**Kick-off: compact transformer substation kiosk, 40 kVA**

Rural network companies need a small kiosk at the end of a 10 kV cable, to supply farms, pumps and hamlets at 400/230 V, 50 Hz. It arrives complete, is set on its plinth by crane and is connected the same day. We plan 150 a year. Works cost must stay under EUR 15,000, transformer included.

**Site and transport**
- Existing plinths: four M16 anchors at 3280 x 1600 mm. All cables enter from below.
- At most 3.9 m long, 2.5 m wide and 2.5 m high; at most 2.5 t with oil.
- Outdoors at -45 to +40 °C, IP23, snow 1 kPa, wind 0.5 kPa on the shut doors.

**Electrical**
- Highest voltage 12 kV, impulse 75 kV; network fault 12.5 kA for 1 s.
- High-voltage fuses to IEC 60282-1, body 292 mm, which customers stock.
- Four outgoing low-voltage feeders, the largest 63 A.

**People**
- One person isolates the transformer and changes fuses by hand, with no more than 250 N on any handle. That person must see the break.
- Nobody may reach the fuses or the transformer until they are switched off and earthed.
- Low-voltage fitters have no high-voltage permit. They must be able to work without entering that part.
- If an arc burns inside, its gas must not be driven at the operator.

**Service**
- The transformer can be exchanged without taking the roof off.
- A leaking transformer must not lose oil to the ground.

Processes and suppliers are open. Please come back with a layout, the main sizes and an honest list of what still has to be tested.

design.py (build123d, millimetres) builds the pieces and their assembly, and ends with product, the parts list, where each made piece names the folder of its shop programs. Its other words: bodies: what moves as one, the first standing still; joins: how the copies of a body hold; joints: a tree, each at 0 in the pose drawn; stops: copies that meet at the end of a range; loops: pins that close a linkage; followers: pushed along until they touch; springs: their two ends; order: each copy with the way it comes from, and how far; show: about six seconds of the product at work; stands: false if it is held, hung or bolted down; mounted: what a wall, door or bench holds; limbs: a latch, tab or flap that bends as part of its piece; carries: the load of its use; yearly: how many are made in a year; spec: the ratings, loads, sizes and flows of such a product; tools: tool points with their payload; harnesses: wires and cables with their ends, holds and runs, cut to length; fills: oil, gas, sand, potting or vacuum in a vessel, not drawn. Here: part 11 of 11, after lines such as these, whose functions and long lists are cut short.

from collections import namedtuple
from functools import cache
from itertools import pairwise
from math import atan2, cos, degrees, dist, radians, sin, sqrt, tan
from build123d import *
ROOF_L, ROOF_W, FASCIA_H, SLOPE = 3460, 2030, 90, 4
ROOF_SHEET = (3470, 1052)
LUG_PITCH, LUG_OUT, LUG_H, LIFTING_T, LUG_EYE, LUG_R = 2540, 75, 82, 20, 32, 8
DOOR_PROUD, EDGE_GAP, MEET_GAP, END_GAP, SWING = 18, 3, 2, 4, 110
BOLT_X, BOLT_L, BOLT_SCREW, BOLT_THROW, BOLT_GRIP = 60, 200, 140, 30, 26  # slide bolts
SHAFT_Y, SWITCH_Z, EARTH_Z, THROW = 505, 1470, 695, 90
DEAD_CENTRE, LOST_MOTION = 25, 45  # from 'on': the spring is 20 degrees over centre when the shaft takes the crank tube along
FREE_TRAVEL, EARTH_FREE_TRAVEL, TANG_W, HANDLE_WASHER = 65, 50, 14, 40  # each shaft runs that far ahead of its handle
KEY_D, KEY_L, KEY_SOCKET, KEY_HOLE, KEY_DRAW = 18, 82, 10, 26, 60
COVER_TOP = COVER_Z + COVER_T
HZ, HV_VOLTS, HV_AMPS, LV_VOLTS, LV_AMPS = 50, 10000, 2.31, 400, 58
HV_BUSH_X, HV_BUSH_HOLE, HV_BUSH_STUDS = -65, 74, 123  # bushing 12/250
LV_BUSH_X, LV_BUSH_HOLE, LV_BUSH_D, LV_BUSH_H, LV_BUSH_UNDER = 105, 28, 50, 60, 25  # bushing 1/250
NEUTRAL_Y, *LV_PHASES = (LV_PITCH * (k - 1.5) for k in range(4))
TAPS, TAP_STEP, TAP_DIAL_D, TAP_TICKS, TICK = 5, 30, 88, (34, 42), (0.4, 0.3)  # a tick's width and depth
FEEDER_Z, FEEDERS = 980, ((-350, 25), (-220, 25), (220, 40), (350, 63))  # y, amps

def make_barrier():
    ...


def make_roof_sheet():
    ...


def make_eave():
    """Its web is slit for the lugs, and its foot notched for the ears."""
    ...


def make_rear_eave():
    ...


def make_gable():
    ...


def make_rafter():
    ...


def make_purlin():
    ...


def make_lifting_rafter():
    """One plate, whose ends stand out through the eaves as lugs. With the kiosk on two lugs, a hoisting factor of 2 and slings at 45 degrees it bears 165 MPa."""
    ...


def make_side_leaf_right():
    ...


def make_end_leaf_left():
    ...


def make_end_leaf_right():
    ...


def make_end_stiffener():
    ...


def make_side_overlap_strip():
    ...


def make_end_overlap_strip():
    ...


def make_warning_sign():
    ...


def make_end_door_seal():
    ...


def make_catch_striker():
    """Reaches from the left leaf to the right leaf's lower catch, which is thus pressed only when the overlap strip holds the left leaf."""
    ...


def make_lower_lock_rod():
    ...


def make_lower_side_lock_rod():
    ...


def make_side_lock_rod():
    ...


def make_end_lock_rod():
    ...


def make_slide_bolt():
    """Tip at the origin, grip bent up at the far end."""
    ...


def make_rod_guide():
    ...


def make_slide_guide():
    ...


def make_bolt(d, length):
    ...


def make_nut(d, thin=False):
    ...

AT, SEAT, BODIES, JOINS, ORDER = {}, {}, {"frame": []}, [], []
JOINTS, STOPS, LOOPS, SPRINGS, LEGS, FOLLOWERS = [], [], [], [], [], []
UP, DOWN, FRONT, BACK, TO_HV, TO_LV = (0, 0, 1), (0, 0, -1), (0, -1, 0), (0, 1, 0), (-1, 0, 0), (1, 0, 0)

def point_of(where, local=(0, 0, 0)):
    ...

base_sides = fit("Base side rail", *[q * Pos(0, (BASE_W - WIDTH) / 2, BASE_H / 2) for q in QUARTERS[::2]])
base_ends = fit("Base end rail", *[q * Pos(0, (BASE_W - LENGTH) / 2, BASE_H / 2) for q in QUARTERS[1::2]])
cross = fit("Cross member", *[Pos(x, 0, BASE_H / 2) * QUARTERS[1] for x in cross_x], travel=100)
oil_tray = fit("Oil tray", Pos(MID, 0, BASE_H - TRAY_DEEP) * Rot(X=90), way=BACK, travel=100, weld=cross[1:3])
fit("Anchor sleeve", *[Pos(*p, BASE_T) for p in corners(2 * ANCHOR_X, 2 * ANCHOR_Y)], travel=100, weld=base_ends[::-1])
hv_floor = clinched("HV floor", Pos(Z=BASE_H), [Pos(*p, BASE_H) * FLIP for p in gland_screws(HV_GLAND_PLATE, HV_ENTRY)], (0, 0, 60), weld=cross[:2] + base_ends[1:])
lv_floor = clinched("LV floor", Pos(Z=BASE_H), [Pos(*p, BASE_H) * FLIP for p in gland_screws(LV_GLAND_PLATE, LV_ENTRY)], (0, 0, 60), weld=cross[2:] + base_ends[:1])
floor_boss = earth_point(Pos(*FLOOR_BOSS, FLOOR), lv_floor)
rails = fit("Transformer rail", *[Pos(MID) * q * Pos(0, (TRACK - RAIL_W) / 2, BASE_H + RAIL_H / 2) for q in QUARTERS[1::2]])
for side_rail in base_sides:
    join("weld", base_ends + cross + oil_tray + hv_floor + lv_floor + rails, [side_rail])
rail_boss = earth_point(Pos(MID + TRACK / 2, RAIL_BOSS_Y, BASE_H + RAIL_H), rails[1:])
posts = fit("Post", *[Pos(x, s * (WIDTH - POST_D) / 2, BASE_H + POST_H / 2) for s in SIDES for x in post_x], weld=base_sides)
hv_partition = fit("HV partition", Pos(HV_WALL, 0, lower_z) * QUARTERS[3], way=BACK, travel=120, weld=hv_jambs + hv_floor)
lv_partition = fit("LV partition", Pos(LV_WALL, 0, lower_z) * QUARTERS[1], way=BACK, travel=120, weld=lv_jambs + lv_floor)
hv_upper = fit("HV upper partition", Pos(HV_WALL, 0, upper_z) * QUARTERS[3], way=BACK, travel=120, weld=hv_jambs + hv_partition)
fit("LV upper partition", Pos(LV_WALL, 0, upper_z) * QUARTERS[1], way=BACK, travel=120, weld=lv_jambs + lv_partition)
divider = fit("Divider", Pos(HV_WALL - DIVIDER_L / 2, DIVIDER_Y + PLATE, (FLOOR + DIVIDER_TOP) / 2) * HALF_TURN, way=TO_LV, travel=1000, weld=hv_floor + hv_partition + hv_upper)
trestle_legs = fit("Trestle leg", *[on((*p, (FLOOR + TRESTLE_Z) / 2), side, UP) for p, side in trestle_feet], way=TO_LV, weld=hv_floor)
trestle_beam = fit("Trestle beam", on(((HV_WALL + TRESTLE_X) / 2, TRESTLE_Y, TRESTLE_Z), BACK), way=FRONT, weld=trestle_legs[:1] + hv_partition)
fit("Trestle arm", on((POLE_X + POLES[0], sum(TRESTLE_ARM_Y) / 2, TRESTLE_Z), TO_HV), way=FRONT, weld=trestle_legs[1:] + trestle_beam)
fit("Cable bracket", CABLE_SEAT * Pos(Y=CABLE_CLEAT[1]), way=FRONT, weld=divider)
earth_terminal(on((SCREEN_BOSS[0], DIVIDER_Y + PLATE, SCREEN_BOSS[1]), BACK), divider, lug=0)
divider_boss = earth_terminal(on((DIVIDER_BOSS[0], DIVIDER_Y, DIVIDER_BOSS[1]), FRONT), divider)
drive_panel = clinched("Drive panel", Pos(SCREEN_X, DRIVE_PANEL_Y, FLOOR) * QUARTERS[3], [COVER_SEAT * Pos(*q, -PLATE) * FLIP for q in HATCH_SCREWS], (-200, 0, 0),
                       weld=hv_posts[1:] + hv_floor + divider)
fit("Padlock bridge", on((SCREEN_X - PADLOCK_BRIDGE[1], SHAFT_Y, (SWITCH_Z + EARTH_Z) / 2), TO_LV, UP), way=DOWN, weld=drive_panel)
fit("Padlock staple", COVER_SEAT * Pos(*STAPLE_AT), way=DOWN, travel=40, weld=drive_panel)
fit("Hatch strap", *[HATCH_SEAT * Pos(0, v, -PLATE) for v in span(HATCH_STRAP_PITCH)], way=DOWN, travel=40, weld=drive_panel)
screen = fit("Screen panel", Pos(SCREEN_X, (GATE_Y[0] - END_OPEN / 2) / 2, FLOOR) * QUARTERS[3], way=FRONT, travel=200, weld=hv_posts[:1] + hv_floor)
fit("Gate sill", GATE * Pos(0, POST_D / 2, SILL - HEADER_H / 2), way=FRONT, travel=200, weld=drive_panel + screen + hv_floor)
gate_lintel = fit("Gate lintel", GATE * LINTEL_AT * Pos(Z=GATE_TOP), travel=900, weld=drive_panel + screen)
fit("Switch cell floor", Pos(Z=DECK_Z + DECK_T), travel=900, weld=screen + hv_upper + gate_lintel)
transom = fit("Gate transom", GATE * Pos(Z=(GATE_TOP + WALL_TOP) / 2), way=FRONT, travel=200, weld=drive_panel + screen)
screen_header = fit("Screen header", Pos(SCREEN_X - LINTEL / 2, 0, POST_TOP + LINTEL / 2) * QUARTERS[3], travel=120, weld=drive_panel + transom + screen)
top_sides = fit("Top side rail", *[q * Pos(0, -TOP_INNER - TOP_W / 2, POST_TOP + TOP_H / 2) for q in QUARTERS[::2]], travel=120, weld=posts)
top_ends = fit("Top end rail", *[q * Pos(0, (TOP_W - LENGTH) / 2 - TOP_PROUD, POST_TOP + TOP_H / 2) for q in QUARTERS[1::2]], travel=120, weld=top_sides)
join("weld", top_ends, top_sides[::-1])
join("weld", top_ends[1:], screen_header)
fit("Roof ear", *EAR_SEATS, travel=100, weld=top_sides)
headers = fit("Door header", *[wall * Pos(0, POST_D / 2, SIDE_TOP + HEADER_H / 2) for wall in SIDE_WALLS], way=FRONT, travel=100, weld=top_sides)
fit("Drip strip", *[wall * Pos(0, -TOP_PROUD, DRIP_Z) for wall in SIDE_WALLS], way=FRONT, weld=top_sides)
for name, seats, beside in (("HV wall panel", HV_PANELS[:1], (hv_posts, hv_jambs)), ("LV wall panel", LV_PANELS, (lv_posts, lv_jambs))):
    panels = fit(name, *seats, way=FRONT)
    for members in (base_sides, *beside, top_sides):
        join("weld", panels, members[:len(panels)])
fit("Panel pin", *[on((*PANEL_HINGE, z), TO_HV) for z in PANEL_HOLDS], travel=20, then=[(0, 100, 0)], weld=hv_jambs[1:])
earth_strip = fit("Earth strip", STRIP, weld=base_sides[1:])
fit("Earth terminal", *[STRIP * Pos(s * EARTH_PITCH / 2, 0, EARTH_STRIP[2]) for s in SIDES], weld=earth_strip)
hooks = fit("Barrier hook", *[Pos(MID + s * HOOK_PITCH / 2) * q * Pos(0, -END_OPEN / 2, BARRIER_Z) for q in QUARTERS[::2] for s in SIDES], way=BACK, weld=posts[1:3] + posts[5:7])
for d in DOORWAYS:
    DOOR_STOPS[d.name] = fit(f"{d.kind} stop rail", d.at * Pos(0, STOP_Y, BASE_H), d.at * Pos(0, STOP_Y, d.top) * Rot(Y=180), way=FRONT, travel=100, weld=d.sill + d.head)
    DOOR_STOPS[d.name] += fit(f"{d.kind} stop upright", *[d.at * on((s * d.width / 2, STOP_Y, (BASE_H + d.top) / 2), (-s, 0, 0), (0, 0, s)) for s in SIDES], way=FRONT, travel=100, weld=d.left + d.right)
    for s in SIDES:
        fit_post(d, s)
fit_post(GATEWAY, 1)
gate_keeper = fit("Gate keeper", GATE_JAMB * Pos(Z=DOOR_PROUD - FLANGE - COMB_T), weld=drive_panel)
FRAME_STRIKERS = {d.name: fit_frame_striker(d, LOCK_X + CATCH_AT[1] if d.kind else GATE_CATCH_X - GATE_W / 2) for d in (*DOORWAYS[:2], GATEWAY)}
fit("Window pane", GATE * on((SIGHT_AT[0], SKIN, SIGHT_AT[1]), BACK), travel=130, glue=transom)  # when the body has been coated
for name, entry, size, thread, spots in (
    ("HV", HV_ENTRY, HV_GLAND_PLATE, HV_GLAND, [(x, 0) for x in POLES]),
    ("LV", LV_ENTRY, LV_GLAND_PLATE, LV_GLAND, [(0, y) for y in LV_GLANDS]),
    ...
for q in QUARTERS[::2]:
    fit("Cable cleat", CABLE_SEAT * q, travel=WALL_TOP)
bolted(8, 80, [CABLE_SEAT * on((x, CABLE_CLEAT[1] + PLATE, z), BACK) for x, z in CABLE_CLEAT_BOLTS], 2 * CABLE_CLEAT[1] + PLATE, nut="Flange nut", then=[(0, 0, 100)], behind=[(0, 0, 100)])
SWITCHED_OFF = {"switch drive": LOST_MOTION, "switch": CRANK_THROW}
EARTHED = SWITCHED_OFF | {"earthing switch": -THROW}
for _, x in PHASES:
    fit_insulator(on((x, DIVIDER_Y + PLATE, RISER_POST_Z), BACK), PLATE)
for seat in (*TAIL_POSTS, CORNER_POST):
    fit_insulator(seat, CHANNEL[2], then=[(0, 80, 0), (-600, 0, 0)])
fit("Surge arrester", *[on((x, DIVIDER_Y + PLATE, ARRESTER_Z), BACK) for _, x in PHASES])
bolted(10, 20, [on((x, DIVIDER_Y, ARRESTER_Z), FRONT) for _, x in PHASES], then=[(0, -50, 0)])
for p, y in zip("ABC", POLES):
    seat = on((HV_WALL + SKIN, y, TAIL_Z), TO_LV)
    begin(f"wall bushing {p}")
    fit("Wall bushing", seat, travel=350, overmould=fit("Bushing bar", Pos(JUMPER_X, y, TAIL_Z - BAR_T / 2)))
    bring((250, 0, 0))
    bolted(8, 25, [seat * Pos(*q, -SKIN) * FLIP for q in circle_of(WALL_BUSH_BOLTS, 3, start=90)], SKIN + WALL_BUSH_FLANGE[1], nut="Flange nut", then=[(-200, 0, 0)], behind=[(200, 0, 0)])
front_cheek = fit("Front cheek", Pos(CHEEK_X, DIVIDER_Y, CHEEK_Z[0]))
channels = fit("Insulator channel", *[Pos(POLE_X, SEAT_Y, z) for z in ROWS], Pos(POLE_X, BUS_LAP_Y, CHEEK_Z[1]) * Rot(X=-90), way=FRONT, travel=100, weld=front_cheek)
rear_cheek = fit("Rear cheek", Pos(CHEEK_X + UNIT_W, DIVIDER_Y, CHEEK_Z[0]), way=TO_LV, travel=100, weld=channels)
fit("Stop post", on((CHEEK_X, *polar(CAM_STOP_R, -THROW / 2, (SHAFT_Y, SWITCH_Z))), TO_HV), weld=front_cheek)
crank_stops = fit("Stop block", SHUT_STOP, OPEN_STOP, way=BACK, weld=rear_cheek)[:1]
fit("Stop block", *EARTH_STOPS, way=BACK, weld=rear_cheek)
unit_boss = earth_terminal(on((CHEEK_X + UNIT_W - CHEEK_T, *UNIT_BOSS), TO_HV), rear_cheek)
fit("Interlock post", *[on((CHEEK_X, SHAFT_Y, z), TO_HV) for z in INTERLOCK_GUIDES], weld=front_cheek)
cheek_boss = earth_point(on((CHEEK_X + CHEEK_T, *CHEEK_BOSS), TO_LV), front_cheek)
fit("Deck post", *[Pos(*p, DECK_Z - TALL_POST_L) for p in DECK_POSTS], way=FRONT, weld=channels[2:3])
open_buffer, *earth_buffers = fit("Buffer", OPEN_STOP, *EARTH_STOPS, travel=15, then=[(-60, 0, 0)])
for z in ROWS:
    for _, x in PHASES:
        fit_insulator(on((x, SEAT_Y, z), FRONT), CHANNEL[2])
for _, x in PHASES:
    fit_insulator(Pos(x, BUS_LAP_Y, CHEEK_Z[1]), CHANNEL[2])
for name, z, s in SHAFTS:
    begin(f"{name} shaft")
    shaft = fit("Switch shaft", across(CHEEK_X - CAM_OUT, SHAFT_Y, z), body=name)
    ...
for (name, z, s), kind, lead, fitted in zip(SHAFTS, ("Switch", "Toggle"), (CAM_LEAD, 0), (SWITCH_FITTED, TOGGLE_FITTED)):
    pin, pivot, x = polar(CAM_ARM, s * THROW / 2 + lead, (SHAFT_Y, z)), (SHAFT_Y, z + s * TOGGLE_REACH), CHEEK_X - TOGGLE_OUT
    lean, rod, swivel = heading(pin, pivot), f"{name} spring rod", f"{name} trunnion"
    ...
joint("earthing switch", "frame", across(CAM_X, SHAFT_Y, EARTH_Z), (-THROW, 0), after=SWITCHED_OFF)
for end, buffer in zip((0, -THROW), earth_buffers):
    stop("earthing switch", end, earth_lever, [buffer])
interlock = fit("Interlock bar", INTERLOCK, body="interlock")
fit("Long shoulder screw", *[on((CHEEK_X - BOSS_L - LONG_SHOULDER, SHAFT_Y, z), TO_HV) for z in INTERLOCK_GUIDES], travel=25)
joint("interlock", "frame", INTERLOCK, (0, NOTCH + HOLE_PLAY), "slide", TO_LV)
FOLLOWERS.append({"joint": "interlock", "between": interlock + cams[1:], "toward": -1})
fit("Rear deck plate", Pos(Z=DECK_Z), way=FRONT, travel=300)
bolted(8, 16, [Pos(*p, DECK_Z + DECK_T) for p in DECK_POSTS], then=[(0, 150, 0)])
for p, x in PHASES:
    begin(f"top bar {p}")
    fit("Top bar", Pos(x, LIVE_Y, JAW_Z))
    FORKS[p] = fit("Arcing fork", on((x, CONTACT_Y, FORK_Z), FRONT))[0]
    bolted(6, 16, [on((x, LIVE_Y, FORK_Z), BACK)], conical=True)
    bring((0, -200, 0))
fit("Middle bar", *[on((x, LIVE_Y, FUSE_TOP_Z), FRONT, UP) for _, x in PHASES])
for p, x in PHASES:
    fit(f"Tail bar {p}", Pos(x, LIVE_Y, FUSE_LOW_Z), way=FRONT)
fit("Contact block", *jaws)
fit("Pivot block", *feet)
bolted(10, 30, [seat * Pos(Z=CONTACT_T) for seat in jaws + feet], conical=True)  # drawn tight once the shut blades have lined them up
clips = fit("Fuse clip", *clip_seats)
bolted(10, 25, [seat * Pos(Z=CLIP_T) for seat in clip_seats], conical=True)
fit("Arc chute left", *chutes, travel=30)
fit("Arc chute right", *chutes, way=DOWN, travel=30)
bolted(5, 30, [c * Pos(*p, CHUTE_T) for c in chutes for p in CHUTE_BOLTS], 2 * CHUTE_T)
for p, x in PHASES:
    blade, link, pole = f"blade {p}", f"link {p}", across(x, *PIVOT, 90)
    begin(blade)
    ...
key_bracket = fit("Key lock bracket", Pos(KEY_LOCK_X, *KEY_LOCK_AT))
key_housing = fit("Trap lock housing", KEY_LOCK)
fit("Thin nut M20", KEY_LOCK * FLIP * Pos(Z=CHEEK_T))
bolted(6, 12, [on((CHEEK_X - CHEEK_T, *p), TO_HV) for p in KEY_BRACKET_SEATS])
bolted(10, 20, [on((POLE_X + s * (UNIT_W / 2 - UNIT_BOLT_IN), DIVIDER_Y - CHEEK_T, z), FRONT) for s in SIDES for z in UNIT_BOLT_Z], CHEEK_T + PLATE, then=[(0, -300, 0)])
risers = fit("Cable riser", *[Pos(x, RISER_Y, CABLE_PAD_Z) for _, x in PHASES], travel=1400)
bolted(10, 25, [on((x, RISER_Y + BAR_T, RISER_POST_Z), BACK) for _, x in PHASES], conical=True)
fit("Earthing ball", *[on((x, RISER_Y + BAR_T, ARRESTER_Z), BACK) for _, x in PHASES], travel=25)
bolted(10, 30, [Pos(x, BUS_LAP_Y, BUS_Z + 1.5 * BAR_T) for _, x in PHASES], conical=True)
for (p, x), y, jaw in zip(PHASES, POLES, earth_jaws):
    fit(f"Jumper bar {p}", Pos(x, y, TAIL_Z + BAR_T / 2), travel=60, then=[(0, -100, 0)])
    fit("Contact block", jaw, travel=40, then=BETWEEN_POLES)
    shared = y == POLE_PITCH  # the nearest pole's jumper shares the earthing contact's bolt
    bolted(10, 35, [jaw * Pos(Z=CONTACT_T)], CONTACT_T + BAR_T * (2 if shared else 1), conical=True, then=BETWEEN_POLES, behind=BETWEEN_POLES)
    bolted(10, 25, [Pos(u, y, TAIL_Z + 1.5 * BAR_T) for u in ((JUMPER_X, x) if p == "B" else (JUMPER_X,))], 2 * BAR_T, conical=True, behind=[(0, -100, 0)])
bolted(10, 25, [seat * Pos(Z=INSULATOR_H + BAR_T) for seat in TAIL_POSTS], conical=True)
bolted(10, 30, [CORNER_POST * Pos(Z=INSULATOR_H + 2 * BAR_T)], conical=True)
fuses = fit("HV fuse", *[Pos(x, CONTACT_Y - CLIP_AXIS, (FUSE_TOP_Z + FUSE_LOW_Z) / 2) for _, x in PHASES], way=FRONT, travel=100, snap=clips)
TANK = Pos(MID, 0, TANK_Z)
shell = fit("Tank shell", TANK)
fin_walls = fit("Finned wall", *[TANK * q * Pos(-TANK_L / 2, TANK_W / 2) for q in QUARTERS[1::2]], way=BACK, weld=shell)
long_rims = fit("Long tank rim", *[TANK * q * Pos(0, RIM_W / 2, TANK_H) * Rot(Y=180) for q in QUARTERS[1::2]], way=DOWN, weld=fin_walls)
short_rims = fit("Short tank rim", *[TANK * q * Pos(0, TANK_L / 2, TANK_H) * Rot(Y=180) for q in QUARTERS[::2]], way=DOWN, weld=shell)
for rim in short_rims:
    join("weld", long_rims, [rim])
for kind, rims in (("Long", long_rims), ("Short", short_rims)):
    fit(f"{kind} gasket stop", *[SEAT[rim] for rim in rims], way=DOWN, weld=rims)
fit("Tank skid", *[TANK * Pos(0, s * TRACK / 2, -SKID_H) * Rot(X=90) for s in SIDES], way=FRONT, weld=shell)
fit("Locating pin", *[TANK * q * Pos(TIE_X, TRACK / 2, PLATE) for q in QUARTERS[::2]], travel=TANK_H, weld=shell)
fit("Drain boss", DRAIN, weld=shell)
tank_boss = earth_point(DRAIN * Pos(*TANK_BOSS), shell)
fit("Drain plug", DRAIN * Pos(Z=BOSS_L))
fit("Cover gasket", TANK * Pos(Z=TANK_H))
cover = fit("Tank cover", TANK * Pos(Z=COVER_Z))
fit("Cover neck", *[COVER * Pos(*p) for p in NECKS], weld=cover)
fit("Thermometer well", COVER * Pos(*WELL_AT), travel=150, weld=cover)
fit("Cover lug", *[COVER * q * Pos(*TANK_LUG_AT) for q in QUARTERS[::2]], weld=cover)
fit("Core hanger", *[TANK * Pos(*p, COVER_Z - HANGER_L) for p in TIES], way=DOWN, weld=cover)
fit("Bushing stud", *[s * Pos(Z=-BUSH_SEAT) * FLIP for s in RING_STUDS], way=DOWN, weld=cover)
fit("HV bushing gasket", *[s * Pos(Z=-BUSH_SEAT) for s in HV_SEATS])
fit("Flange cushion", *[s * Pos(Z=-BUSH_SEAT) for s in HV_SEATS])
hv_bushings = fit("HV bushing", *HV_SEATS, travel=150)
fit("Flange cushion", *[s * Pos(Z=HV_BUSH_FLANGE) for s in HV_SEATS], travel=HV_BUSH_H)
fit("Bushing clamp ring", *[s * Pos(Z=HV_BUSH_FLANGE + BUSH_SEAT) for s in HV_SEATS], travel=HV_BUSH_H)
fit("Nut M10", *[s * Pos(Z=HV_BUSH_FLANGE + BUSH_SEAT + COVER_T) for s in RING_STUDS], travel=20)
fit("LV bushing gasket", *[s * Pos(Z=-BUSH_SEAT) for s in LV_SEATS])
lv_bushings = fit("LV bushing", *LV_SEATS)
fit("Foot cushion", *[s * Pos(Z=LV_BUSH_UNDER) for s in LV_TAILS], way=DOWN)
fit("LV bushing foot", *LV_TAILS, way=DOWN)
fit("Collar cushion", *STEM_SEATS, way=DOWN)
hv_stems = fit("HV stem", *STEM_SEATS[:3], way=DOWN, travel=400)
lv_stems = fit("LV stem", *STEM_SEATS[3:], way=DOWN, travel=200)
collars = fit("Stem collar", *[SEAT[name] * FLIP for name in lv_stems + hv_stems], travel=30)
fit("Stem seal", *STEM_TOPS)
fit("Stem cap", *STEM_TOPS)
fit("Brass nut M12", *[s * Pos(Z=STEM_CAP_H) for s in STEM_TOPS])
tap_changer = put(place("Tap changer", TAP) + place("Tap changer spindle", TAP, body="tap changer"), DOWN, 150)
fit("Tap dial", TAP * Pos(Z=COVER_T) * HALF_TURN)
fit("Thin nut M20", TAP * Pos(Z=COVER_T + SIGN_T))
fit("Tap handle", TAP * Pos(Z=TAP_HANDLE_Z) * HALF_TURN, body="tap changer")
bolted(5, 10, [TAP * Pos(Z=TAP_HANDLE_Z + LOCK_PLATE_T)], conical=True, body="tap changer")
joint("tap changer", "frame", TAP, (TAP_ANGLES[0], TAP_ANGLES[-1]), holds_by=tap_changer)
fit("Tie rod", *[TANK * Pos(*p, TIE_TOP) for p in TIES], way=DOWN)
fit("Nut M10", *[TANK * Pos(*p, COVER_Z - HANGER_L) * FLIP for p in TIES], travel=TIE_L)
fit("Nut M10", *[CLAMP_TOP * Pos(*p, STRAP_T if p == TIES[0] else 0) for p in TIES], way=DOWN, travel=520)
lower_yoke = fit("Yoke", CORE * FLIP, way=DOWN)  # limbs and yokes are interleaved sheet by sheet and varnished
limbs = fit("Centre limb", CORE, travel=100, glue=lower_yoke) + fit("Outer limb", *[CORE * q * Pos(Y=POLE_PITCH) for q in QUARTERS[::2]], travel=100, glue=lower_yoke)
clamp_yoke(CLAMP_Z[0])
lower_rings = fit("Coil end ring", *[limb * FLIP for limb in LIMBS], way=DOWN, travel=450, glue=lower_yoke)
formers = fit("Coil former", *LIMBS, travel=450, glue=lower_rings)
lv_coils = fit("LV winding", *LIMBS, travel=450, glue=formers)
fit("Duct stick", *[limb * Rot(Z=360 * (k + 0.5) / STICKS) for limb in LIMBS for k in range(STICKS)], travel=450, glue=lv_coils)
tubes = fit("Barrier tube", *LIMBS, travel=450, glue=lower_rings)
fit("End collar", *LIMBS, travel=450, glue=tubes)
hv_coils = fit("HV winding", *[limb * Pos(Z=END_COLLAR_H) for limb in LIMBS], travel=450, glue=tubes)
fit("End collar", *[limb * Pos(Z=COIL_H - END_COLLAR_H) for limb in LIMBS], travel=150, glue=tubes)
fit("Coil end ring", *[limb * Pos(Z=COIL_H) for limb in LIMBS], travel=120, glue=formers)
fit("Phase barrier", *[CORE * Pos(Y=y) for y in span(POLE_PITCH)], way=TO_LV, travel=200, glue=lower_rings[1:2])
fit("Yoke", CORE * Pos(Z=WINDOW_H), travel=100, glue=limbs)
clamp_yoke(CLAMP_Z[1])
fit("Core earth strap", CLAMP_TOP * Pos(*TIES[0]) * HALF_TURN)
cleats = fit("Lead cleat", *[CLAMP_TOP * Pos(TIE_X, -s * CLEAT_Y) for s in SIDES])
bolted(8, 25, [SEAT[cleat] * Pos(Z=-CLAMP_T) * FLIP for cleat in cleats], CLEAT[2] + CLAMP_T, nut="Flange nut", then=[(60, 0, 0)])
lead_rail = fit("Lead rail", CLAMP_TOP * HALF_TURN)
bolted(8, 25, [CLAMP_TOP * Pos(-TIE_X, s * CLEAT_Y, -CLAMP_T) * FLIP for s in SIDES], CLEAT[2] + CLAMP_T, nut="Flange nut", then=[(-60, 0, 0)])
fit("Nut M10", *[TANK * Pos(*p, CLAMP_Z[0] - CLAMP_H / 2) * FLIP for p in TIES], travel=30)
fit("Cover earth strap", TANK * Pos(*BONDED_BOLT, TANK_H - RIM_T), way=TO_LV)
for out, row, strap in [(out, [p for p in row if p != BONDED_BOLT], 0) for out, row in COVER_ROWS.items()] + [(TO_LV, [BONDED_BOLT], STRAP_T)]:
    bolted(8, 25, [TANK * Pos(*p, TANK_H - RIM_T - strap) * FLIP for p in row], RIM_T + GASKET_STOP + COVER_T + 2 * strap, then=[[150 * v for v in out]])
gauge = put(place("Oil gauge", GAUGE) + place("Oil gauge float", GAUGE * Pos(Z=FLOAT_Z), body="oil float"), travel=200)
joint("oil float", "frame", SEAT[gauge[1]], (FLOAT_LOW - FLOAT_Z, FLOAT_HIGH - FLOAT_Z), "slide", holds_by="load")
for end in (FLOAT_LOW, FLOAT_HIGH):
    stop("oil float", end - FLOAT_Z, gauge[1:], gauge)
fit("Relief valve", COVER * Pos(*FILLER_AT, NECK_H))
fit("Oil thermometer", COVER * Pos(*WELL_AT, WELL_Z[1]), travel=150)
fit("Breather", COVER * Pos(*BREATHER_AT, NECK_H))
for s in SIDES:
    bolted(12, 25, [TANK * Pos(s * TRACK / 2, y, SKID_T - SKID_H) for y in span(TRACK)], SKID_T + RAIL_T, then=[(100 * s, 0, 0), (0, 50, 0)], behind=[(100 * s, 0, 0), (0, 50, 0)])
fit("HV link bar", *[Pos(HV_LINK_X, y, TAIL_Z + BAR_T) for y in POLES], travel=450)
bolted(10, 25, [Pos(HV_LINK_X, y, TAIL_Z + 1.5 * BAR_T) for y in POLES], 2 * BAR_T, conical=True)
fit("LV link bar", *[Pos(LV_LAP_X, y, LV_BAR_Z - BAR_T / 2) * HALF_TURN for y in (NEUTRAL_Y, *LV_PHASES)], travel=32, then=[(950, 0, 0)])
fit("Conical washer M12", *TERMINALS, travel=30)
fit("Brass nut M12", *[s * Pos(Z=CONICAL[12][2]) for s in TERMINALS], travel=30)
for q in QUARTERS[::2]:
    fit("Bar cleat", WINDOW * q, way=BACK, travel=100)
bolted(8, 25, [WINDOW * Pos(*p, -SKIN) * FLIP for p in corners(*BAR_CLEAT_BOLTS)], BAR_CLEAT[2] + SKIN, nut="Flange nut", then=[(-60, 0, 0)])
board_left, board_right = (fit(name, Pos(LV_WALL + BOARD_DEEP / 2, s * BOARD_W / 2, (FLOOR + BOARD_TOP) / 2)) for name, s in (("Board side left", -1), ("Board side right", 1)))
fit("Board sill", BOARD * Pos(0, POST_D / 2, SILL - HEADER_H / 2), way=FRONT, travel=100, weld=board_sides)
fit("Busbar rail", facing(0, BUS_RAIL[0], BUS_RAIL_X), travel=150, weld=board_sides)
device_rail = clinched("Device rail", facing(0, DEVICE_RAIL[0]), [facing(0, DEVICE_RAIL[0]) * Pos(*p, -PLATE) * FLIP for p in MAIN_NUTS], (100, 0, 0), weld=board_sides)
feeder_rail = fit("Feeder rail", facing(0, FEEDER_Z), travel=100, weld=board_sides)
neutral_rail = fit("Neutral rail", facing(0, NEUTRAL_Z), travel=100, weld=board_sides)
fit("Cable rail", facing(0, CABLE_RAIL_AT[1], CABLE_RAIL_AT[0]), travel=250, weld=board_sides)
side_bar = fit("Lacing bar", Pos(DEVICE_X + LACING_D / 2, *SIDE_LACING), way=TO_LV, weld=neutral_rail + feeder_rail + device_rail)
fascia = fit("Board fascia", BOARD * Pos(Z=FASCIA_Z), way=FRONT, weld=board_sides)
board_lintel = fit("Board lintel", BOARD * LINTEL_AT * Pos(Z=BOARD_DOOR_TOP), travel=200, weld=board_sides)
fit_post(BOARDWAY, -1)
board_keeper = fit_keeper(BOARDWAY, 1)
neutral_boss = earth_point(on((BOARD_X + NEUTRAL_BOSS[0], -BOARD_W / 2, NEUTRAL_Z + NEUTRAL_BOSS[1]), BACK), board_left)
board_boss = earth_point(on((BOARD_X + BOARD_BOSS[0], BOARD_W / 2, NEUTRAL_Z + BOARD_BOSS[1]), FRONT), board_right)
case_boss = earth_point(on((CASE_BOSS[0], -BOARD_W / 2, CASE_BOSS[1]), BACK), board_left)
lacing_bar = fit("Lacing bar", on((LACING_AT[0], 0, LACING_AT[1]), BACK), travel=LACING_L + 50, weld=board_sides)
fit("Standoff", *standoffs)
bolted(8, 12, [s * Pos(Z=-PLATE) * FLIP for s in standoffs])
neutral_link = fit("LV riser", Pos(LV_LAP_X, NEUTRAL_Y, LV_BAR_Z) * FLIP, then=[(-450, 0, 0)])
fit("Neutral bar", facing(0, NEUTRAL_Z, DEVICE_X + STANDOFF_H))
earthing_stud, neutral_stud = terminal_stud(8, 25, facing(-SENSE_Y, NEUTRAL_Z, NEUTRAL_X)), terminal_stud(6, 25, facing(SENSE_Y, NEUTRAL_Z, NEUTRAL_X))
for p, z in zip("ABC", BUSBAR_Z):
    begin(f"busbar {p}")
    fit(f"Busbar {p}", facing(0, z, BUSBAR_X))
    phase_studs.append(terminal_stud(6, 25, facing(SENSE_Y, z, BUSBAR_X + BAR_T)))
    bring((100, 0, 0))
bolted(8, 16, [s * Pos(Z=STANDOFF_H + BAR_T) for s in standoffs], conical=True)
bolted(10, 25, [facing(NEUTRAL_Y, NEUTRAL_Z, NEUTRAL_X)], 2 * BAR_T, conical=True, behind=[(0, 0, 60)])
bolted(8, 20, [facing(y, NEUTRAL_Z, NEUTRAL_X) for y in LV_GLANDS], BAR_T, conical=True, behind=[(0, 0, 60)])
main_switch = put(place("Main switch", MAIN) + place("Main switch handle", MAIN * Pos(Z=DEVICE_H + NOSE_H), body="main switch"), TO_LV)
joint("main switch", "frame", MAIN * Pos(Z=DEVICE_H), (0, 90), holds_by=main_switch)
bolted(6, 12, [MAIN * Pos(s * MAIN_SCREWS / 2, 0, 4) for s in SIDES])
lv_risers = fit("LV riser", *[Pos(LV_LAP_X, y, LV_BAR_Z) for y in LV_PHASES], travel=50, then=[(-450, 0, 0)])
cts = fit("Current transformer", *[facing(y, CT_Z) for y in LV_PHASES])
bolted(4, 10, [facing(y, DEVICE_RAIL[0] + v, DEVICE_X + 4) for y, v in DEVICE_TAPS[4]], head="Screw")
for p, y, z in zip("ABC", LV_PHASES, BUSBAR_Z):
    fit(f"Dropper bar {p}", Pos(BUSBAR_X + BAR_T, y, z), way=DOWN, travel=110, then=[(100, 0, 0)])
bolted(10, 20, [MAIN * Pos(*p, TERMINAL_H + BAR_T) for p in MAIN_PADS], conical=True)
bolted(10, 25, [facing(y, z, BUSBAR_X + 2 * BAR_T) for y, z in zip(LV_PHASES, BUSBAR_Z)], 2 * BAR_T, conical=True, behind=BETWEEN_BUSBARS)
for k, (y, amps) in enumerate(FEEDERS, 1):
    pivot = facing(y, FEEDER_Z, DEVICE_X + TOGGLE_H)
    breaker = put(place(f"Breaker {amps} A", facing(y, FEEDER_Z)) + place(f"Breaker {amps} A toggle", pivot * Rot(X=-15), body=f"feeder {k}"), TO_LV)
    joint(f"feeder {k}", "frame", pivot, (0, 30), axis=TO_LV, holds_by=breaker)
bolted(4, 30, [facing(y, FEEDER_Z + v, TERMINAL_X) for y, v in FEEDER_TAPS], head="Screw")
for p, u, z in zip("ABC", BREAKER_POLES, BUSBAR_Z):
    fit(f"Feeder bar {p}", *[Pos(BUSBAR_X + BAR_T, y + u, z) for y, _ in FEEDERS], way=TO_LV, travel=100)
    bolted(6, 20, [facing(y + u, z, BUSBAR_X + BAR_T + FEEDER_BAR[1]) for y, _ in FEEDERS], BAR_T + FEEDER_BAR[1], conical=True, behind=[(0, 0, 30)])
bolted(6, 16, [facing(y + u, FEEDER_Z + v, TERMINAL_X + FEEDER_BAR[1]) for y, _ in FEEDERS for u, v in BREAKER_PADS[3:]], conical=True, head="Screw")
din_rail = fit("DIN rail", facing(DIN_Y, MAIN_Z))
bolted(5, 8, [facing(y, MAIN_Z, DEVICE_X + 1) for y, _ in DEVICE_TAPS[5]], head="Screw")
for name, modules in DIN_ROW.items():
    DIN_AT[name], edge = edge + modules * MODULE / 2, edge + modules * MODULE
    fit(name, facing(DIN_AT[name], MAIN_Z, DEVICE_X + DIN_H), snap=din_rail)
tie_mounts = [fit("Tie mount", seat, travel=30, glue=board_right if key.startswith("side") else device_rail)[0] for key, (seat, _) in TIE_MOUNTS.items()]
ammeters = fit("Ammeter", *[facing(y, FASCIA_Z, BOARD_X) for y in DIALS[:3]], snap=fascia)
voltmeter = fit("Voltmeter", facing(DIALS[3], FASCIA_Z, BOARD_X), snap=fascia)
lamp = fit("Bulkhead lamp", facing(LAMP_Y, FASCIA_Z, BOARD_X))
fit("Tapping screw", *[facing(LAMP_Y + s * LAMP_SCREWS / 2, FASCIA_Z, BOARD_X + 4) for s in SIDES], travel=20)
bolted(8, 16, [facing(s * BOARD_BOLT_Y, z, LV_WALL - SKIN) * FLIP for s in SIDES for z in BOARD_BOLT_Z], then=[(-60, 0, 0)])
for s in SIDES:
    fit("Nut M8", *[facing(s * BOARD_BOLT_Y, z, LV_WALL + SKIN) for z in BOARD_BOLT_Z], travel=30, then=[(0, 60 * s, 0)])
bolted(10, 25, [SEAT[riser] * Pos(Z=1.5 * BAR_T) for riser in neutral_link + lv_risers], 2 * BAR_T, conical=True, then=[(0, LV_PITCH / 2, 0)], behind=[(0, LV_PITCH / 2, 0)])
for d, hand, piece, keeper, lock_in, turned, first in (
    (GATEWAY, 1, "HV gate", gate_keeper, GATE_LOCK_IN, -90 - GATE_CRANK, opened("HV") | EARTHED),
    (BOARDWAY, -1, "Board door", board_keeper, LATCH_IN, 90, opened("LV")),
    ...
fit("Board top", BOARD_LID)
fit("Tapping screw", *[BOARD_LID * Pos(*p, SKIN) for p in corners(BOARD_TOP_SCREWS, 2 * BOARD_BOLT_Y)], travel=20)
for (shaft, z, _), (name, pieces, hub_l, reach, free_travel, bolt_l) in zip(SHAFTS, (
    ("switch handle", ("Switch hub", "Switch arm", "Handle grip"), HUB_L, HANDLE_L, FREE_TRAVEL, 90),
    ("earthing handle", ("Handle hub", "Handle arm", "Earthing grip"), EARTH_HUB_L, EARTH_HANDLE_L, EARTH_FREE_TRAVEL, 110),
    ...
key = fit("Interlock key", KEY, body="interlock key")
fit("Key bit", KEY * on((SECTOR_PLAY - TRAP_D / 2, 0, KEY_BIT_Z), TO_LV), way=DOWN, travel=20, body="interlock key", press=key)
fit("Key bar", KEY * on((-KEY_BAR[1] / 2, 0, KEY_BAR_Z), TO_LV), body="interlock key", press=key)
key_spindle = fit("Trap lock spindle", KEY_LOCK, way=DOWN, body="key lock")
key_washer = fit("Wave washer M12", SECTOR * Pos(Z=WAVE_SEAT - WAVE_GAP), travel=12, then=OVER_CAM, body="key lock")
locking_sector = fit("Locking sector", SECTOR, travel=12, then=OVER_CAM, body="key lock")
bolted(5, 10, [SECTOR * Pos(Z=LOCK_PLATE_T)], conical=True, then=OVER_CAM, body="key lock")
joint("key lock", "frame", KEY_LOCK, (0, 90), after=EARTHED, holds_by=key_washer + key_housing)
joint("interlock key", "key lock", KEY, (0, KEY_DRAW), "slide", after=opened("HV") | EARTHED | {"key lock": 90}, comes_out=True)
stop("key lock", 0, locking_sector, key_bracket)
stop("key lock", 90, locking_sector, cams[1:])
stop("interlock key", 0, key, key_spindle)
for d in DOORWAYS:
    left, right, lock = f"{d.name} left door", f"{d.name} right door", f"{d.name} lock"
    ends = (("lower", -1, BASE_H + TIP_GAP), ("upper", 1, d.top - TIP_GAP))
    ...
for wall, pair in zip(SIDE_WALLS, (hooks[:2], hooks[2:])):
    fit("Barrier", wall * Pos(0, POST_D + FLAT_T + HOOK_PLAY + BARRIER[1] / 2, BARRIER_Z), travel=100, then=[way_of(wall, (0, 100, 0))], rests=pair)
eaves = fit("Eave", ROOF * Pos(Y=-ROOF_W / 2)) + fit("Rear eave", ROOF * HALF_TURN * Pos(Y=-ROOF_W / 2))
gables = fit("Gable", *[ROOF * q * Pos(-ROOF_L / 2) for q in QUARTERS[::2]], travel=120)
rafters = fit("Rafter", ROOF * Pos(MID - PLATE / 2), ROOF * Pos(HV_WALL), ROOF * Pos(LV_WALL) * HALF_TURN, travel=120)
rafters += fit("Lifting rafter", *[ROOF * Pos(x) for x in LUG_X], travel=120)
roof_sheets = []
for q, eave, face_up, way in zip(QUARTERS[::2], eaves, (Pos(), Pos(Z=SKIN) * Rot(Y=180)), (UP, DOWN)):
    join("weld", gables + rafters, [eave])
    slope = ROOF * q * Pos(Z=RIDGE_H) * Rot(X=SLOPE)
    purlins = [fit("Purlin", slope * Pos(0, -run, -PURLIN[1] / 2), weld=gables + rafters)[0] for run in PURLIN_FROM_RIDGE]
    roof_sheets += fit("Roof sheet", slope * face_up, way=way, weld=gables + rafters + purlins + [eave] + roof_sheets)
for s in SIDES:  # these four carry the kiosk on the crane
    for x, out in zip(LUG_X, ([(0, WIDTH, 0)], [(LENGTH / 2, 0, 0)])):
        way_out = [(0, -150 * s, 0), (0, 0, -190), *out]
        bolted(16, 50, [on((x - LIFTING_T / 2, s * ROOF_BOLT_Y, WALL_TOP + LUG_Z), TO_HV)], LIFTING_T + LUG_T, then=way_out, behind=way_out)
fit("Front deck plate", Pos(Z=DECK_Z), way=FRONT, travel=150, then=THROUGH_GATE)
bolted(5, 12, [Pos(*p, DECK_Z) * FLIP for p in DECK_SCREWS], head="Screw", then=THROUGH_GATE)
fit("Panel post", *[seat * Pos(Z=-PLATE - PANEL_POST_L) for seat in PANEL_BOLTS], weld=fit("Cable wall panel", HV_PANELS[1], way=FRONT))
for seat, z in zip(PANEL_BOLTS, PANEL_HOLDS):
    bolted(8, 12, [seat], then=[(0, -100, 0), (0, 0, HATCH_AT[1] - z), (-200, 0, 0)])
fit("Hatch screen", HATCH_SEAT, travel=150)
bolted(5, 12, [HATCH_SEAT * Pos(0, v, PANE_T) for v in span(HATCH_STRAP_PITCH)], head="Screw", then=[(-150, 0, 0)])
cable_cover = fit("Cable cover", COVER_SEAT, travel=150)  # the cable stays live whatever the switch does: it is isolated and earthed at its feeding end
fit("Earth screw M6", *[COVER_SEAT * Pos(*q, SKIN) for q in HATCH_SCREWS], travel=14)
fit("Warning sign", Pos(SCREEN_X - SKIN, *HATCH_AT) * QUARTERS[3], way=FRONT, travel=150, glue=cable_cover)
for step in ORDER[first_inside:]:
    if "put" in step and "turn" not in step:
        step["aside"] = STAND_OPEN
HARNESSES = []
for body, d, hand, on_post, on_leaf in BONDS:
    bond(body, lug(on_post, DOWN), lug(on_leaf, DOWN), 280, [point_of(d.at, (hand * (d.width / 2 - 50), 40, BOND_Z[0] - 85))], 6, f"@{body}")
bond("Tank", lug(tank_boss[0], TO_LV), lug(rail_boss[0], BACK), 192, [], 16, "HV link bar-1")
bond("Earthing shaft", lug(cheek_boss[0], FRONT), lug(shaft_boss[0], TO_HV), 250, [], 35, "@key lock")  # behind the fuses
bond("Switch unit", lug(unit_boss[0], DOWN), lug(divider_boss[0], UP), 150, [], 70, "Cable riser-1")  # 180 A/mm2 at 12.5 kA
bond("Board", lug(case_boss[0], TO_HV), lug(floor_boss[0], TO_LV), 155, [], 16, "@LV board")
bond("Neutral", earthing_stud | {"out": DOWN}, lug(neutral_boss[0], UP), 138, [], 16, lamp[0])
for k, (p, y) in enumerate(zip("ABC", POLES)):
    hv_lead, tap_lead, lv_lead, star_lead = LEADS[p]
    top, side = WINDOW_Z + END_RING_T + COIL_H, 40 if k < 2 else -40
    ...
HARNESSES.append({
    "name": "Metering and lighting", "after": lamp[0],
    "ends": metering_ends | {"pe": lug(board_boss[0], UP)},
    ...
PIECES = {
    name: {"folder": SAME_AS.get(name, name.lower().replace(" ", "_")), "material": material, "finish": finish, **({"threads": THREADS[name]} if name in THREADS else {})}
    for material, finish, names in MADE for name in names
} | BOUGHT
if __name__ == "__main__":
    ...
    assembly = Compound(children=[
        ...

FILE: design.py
        *[at * make_slide_bolt() for at in AT["Slide bolt"]],  # Slide bolt
        *[at * make_slide_guide() for at in AT["Slide guide"]],  # Slide guide
        *[at * make_rod_guide() for at in AT["Rod guide"]],  # Rod guide
        *[at * make_catch_striker() for at in AT["Catch striker"]],  # Catch striker
        *[at * make_side_leaf_right() for at in AT["Side leaf right"]],  # Side leaf right
        *[at * make_side_overlap_strip() for at in AT["Side overlap strip"]],  # Side overlap strip
        *[at * make_warning_sign() for at in AT["Warning sign"]],  # Warning sign
        *[at * make_lower_lock_rod() for at in AT["Lower lock rod"]],  # Lower lock rod
        *[at * make_lower_side_lock_rod() for at in AT["Lower side lock rod"]],  # Lower side lock rod
        *[at * make_nut(8, thin=True) for at in AT["Thin nut M8"]],  # Thin nut M8
        *[at * make_side_lock_rod() for at in AT["Side lock rod"]],  # Side lock rod
        *[at * make_end_door_seal() for at in AT["End door seal"]],  # End door seal
        *[at * make_end_leaf_left() for at in AT["End leaf left"]],  # End leaf left
        *[at * make_end_stiffener() for at in AT["End stiffener"]],  # End stiffener
        *[at * make_end_leaf_right() for at in AT["End leaf right"]],  # End leaf right
        *[at * make_end_overlap_strip() for at in AT["End overlap strip"]],  # End overlap strip
        *[at * make_end_lock_rod() for at in AT["End lock rod"]],  # End lock rod
        *[at * make_barrier() for at in AT["Barrier"]],  # Barrier
        *[at * make_eave() for at in AT["Eave"]],  # Eave
        *[at * make_rear_eave() for at in AT["Rear eave"]],  # Rear eave
        *[at * make_gable() for at in AT["Gable"]],  # Gable
        *[at * make_rafter() for at in AT["Rafter"]],  # Rafter
        *[at * make_lifting_rafter() for at in AT["Lifting rafter"]],  # Lifting rafter
        *[at * make_purlin() for at in AT["Purlin"]],  # Purlin
        *[at * make_roof_sheet() for at in AT["Roof sheet"]],  # Roof sheet
        *[at * make_bolt(16, 50) for at in AT["Bolt M16x50"]],  # Bolt M16x50
        *[at * make_nut(16) for at in AT["Nut M16"]],  # Nut M16
    ])

ENDS = ("LV", "HV")
product = {
    "name": "Kiosk transformer substation 40 kVA, 10/0.4 kV",
    "yearly": 150,
    "pieces": PIECES,
    "bodies": BODIES,
    "joins": JOINS,
    "joints": JOINTS,
    "stops": STOPS,

    "loops": LOOPS,
    "springs": SPRINGS,
    "limbs": LEGS,
    "followers": FOLLOWERS,
    "order": ORDER,
    "harnesses": HARNESSES,
    "stands": False,
    "mounted": base_ends + base_sides,
    "fills": [{"in": shell[0], "of": "mineral oil", "litres": 105}],  # leaves 10 litres of air for it to swell
    "carries": [{"on": roof_sheets, "newtons": 7000}],  # snow, 1 kPa
    "show": [  # isolating the transformer: load off, switch off, earth on, key out, and only then its doors
        {"move": {f"{n} lock": 90 for n in ENDS}, "seconds": 0.3},
        {"move": {f"{n} right door": SWING for n in ENDS}, "seconds": 0.9},
        {"move": {f"{n} {end} bolt": BOLT_THROW for n in ENDS for end in ("lower", "upper")}, "seconds": 0.2},
        {"move": {f"{n} left door": SWING for n in ENDS}, "seconds": 0.9},
        {"move": {"main switch": 90, **{f"feeder {k + 1}": 30 for k in range(len(FEEDERS))}}, "seconds": 0.4},
        {"move": {"switch": 0, "switch drive": DEAD_CENTRE}, "seconds": 0.3},
        {"move": {"switch": 0, "switch drive": LOST_MOTION, "switch handle": DEAD_CENTRE - LOST_MOTION}, "seconds": 0.1},
        {"move": SWITCHED_OFF | {"switch handle": -FREE_TRAVEL}, "seconds": 0.1},
        {"move": {"switch handle": 0}, "seconds": 0.3},
        {"move": {"earthing handle": -EARTH_FREE_TRAVEL}, "seconds": 0.2},
        {"move": SWITCHED_OFF | {"earthing switch": -THROW / 2}, "seconds": 0.3},
        {"move": EARTHED | {"earthing handle": 0}, "seconds": 0.1},
        {"move": {"key lock": 90, "board door latch": 90}, "seconds": 0.3},
        {"move": {"interlock key": KEY_DRAW, "board door": SWING}, "seconds": 0.7},
        {"move": {"HV gate latch": 90}, "seconds": 0.2},  # the one key opens one doorway at a time
        {"move": {"HV gate": SWING}, "seconds": 0.6},
        {"move": {"HV gate": 0}, "seconds": 0.6},
        {"move": {"HV gate latch": 0}, "seconds": 0.2},
        {"move": {"front lock": 90}, "seconds": 0.2},
        {"move": {"front right door": SWING}, "seconds": 0.9},
        {"move": {f"front {end} bolt": BOLT_THROW for end in ("lower", "upper")}, "seconds": 0.2},
        {"move": {"front left door": SWING, "tap changer": TAP_STEP}, "seconds": 0.9},
    ],
    "spec": {
        "size": [ROOF_SHEET[0], ROOF_W + 2 * LUG_OUT, 2263],
        "grams": 1950000,
        "volts": HV_VOLTS, "amps": HV_AMPS, "hz": HZ, "ka": 12.5, "bil_kv": 75, "watts_lost": 1030, "cooling": "ONAN", "ip": "IP23",
        "loads": [{"joint": name, "newtons": 250} for name in ("switch handle", "earthing handle", "LV right door", "front right door")],  # a hand's full force
        "swap": {"pull": list(FRONT), "grip": fuses[0], "live": False, "tools": False},
        "mates": [
            [fuses[0], "HV fuse 292"], [clips[0], "HV clips 292", point_of(SEAT[fuses[0]]), list(UP)],
            [din_rail[0], "DIN rail"], ["Meter breaker-1", "DIN foot"],
            [cover[0], "tank hole 24/250", point_of(TANK, (HV_BUSH_X, 0, COVER_TOP)), list(UP)], [hv_bushings[0], "bushing 24/250"],
            [cover[0], "tank hole 1/250", point_of(TANK, (LV_BUSH_X, NEUTRAL_Y, COVER_TOP)), list(UP)], [lv_bushings[0], "bushing 1/250"],
            [risers[0], "bar end 30"], [cts[0], "CT window 30"], [ammeters[0], "meter 72"],
            [fascia[0], "cutout 72", point_of(SEAT[ammeters[0]]), list(TO_LV)],
            ["HV gland plate-1", "gland hole M40", point_of(SEAT["Gland M40-1"]), list(UP)],
            ["LV gland plate-1", "gland hole M32", point_of(SEAT["Gland M32-1"]), list(UP)],
        ],
    },
}
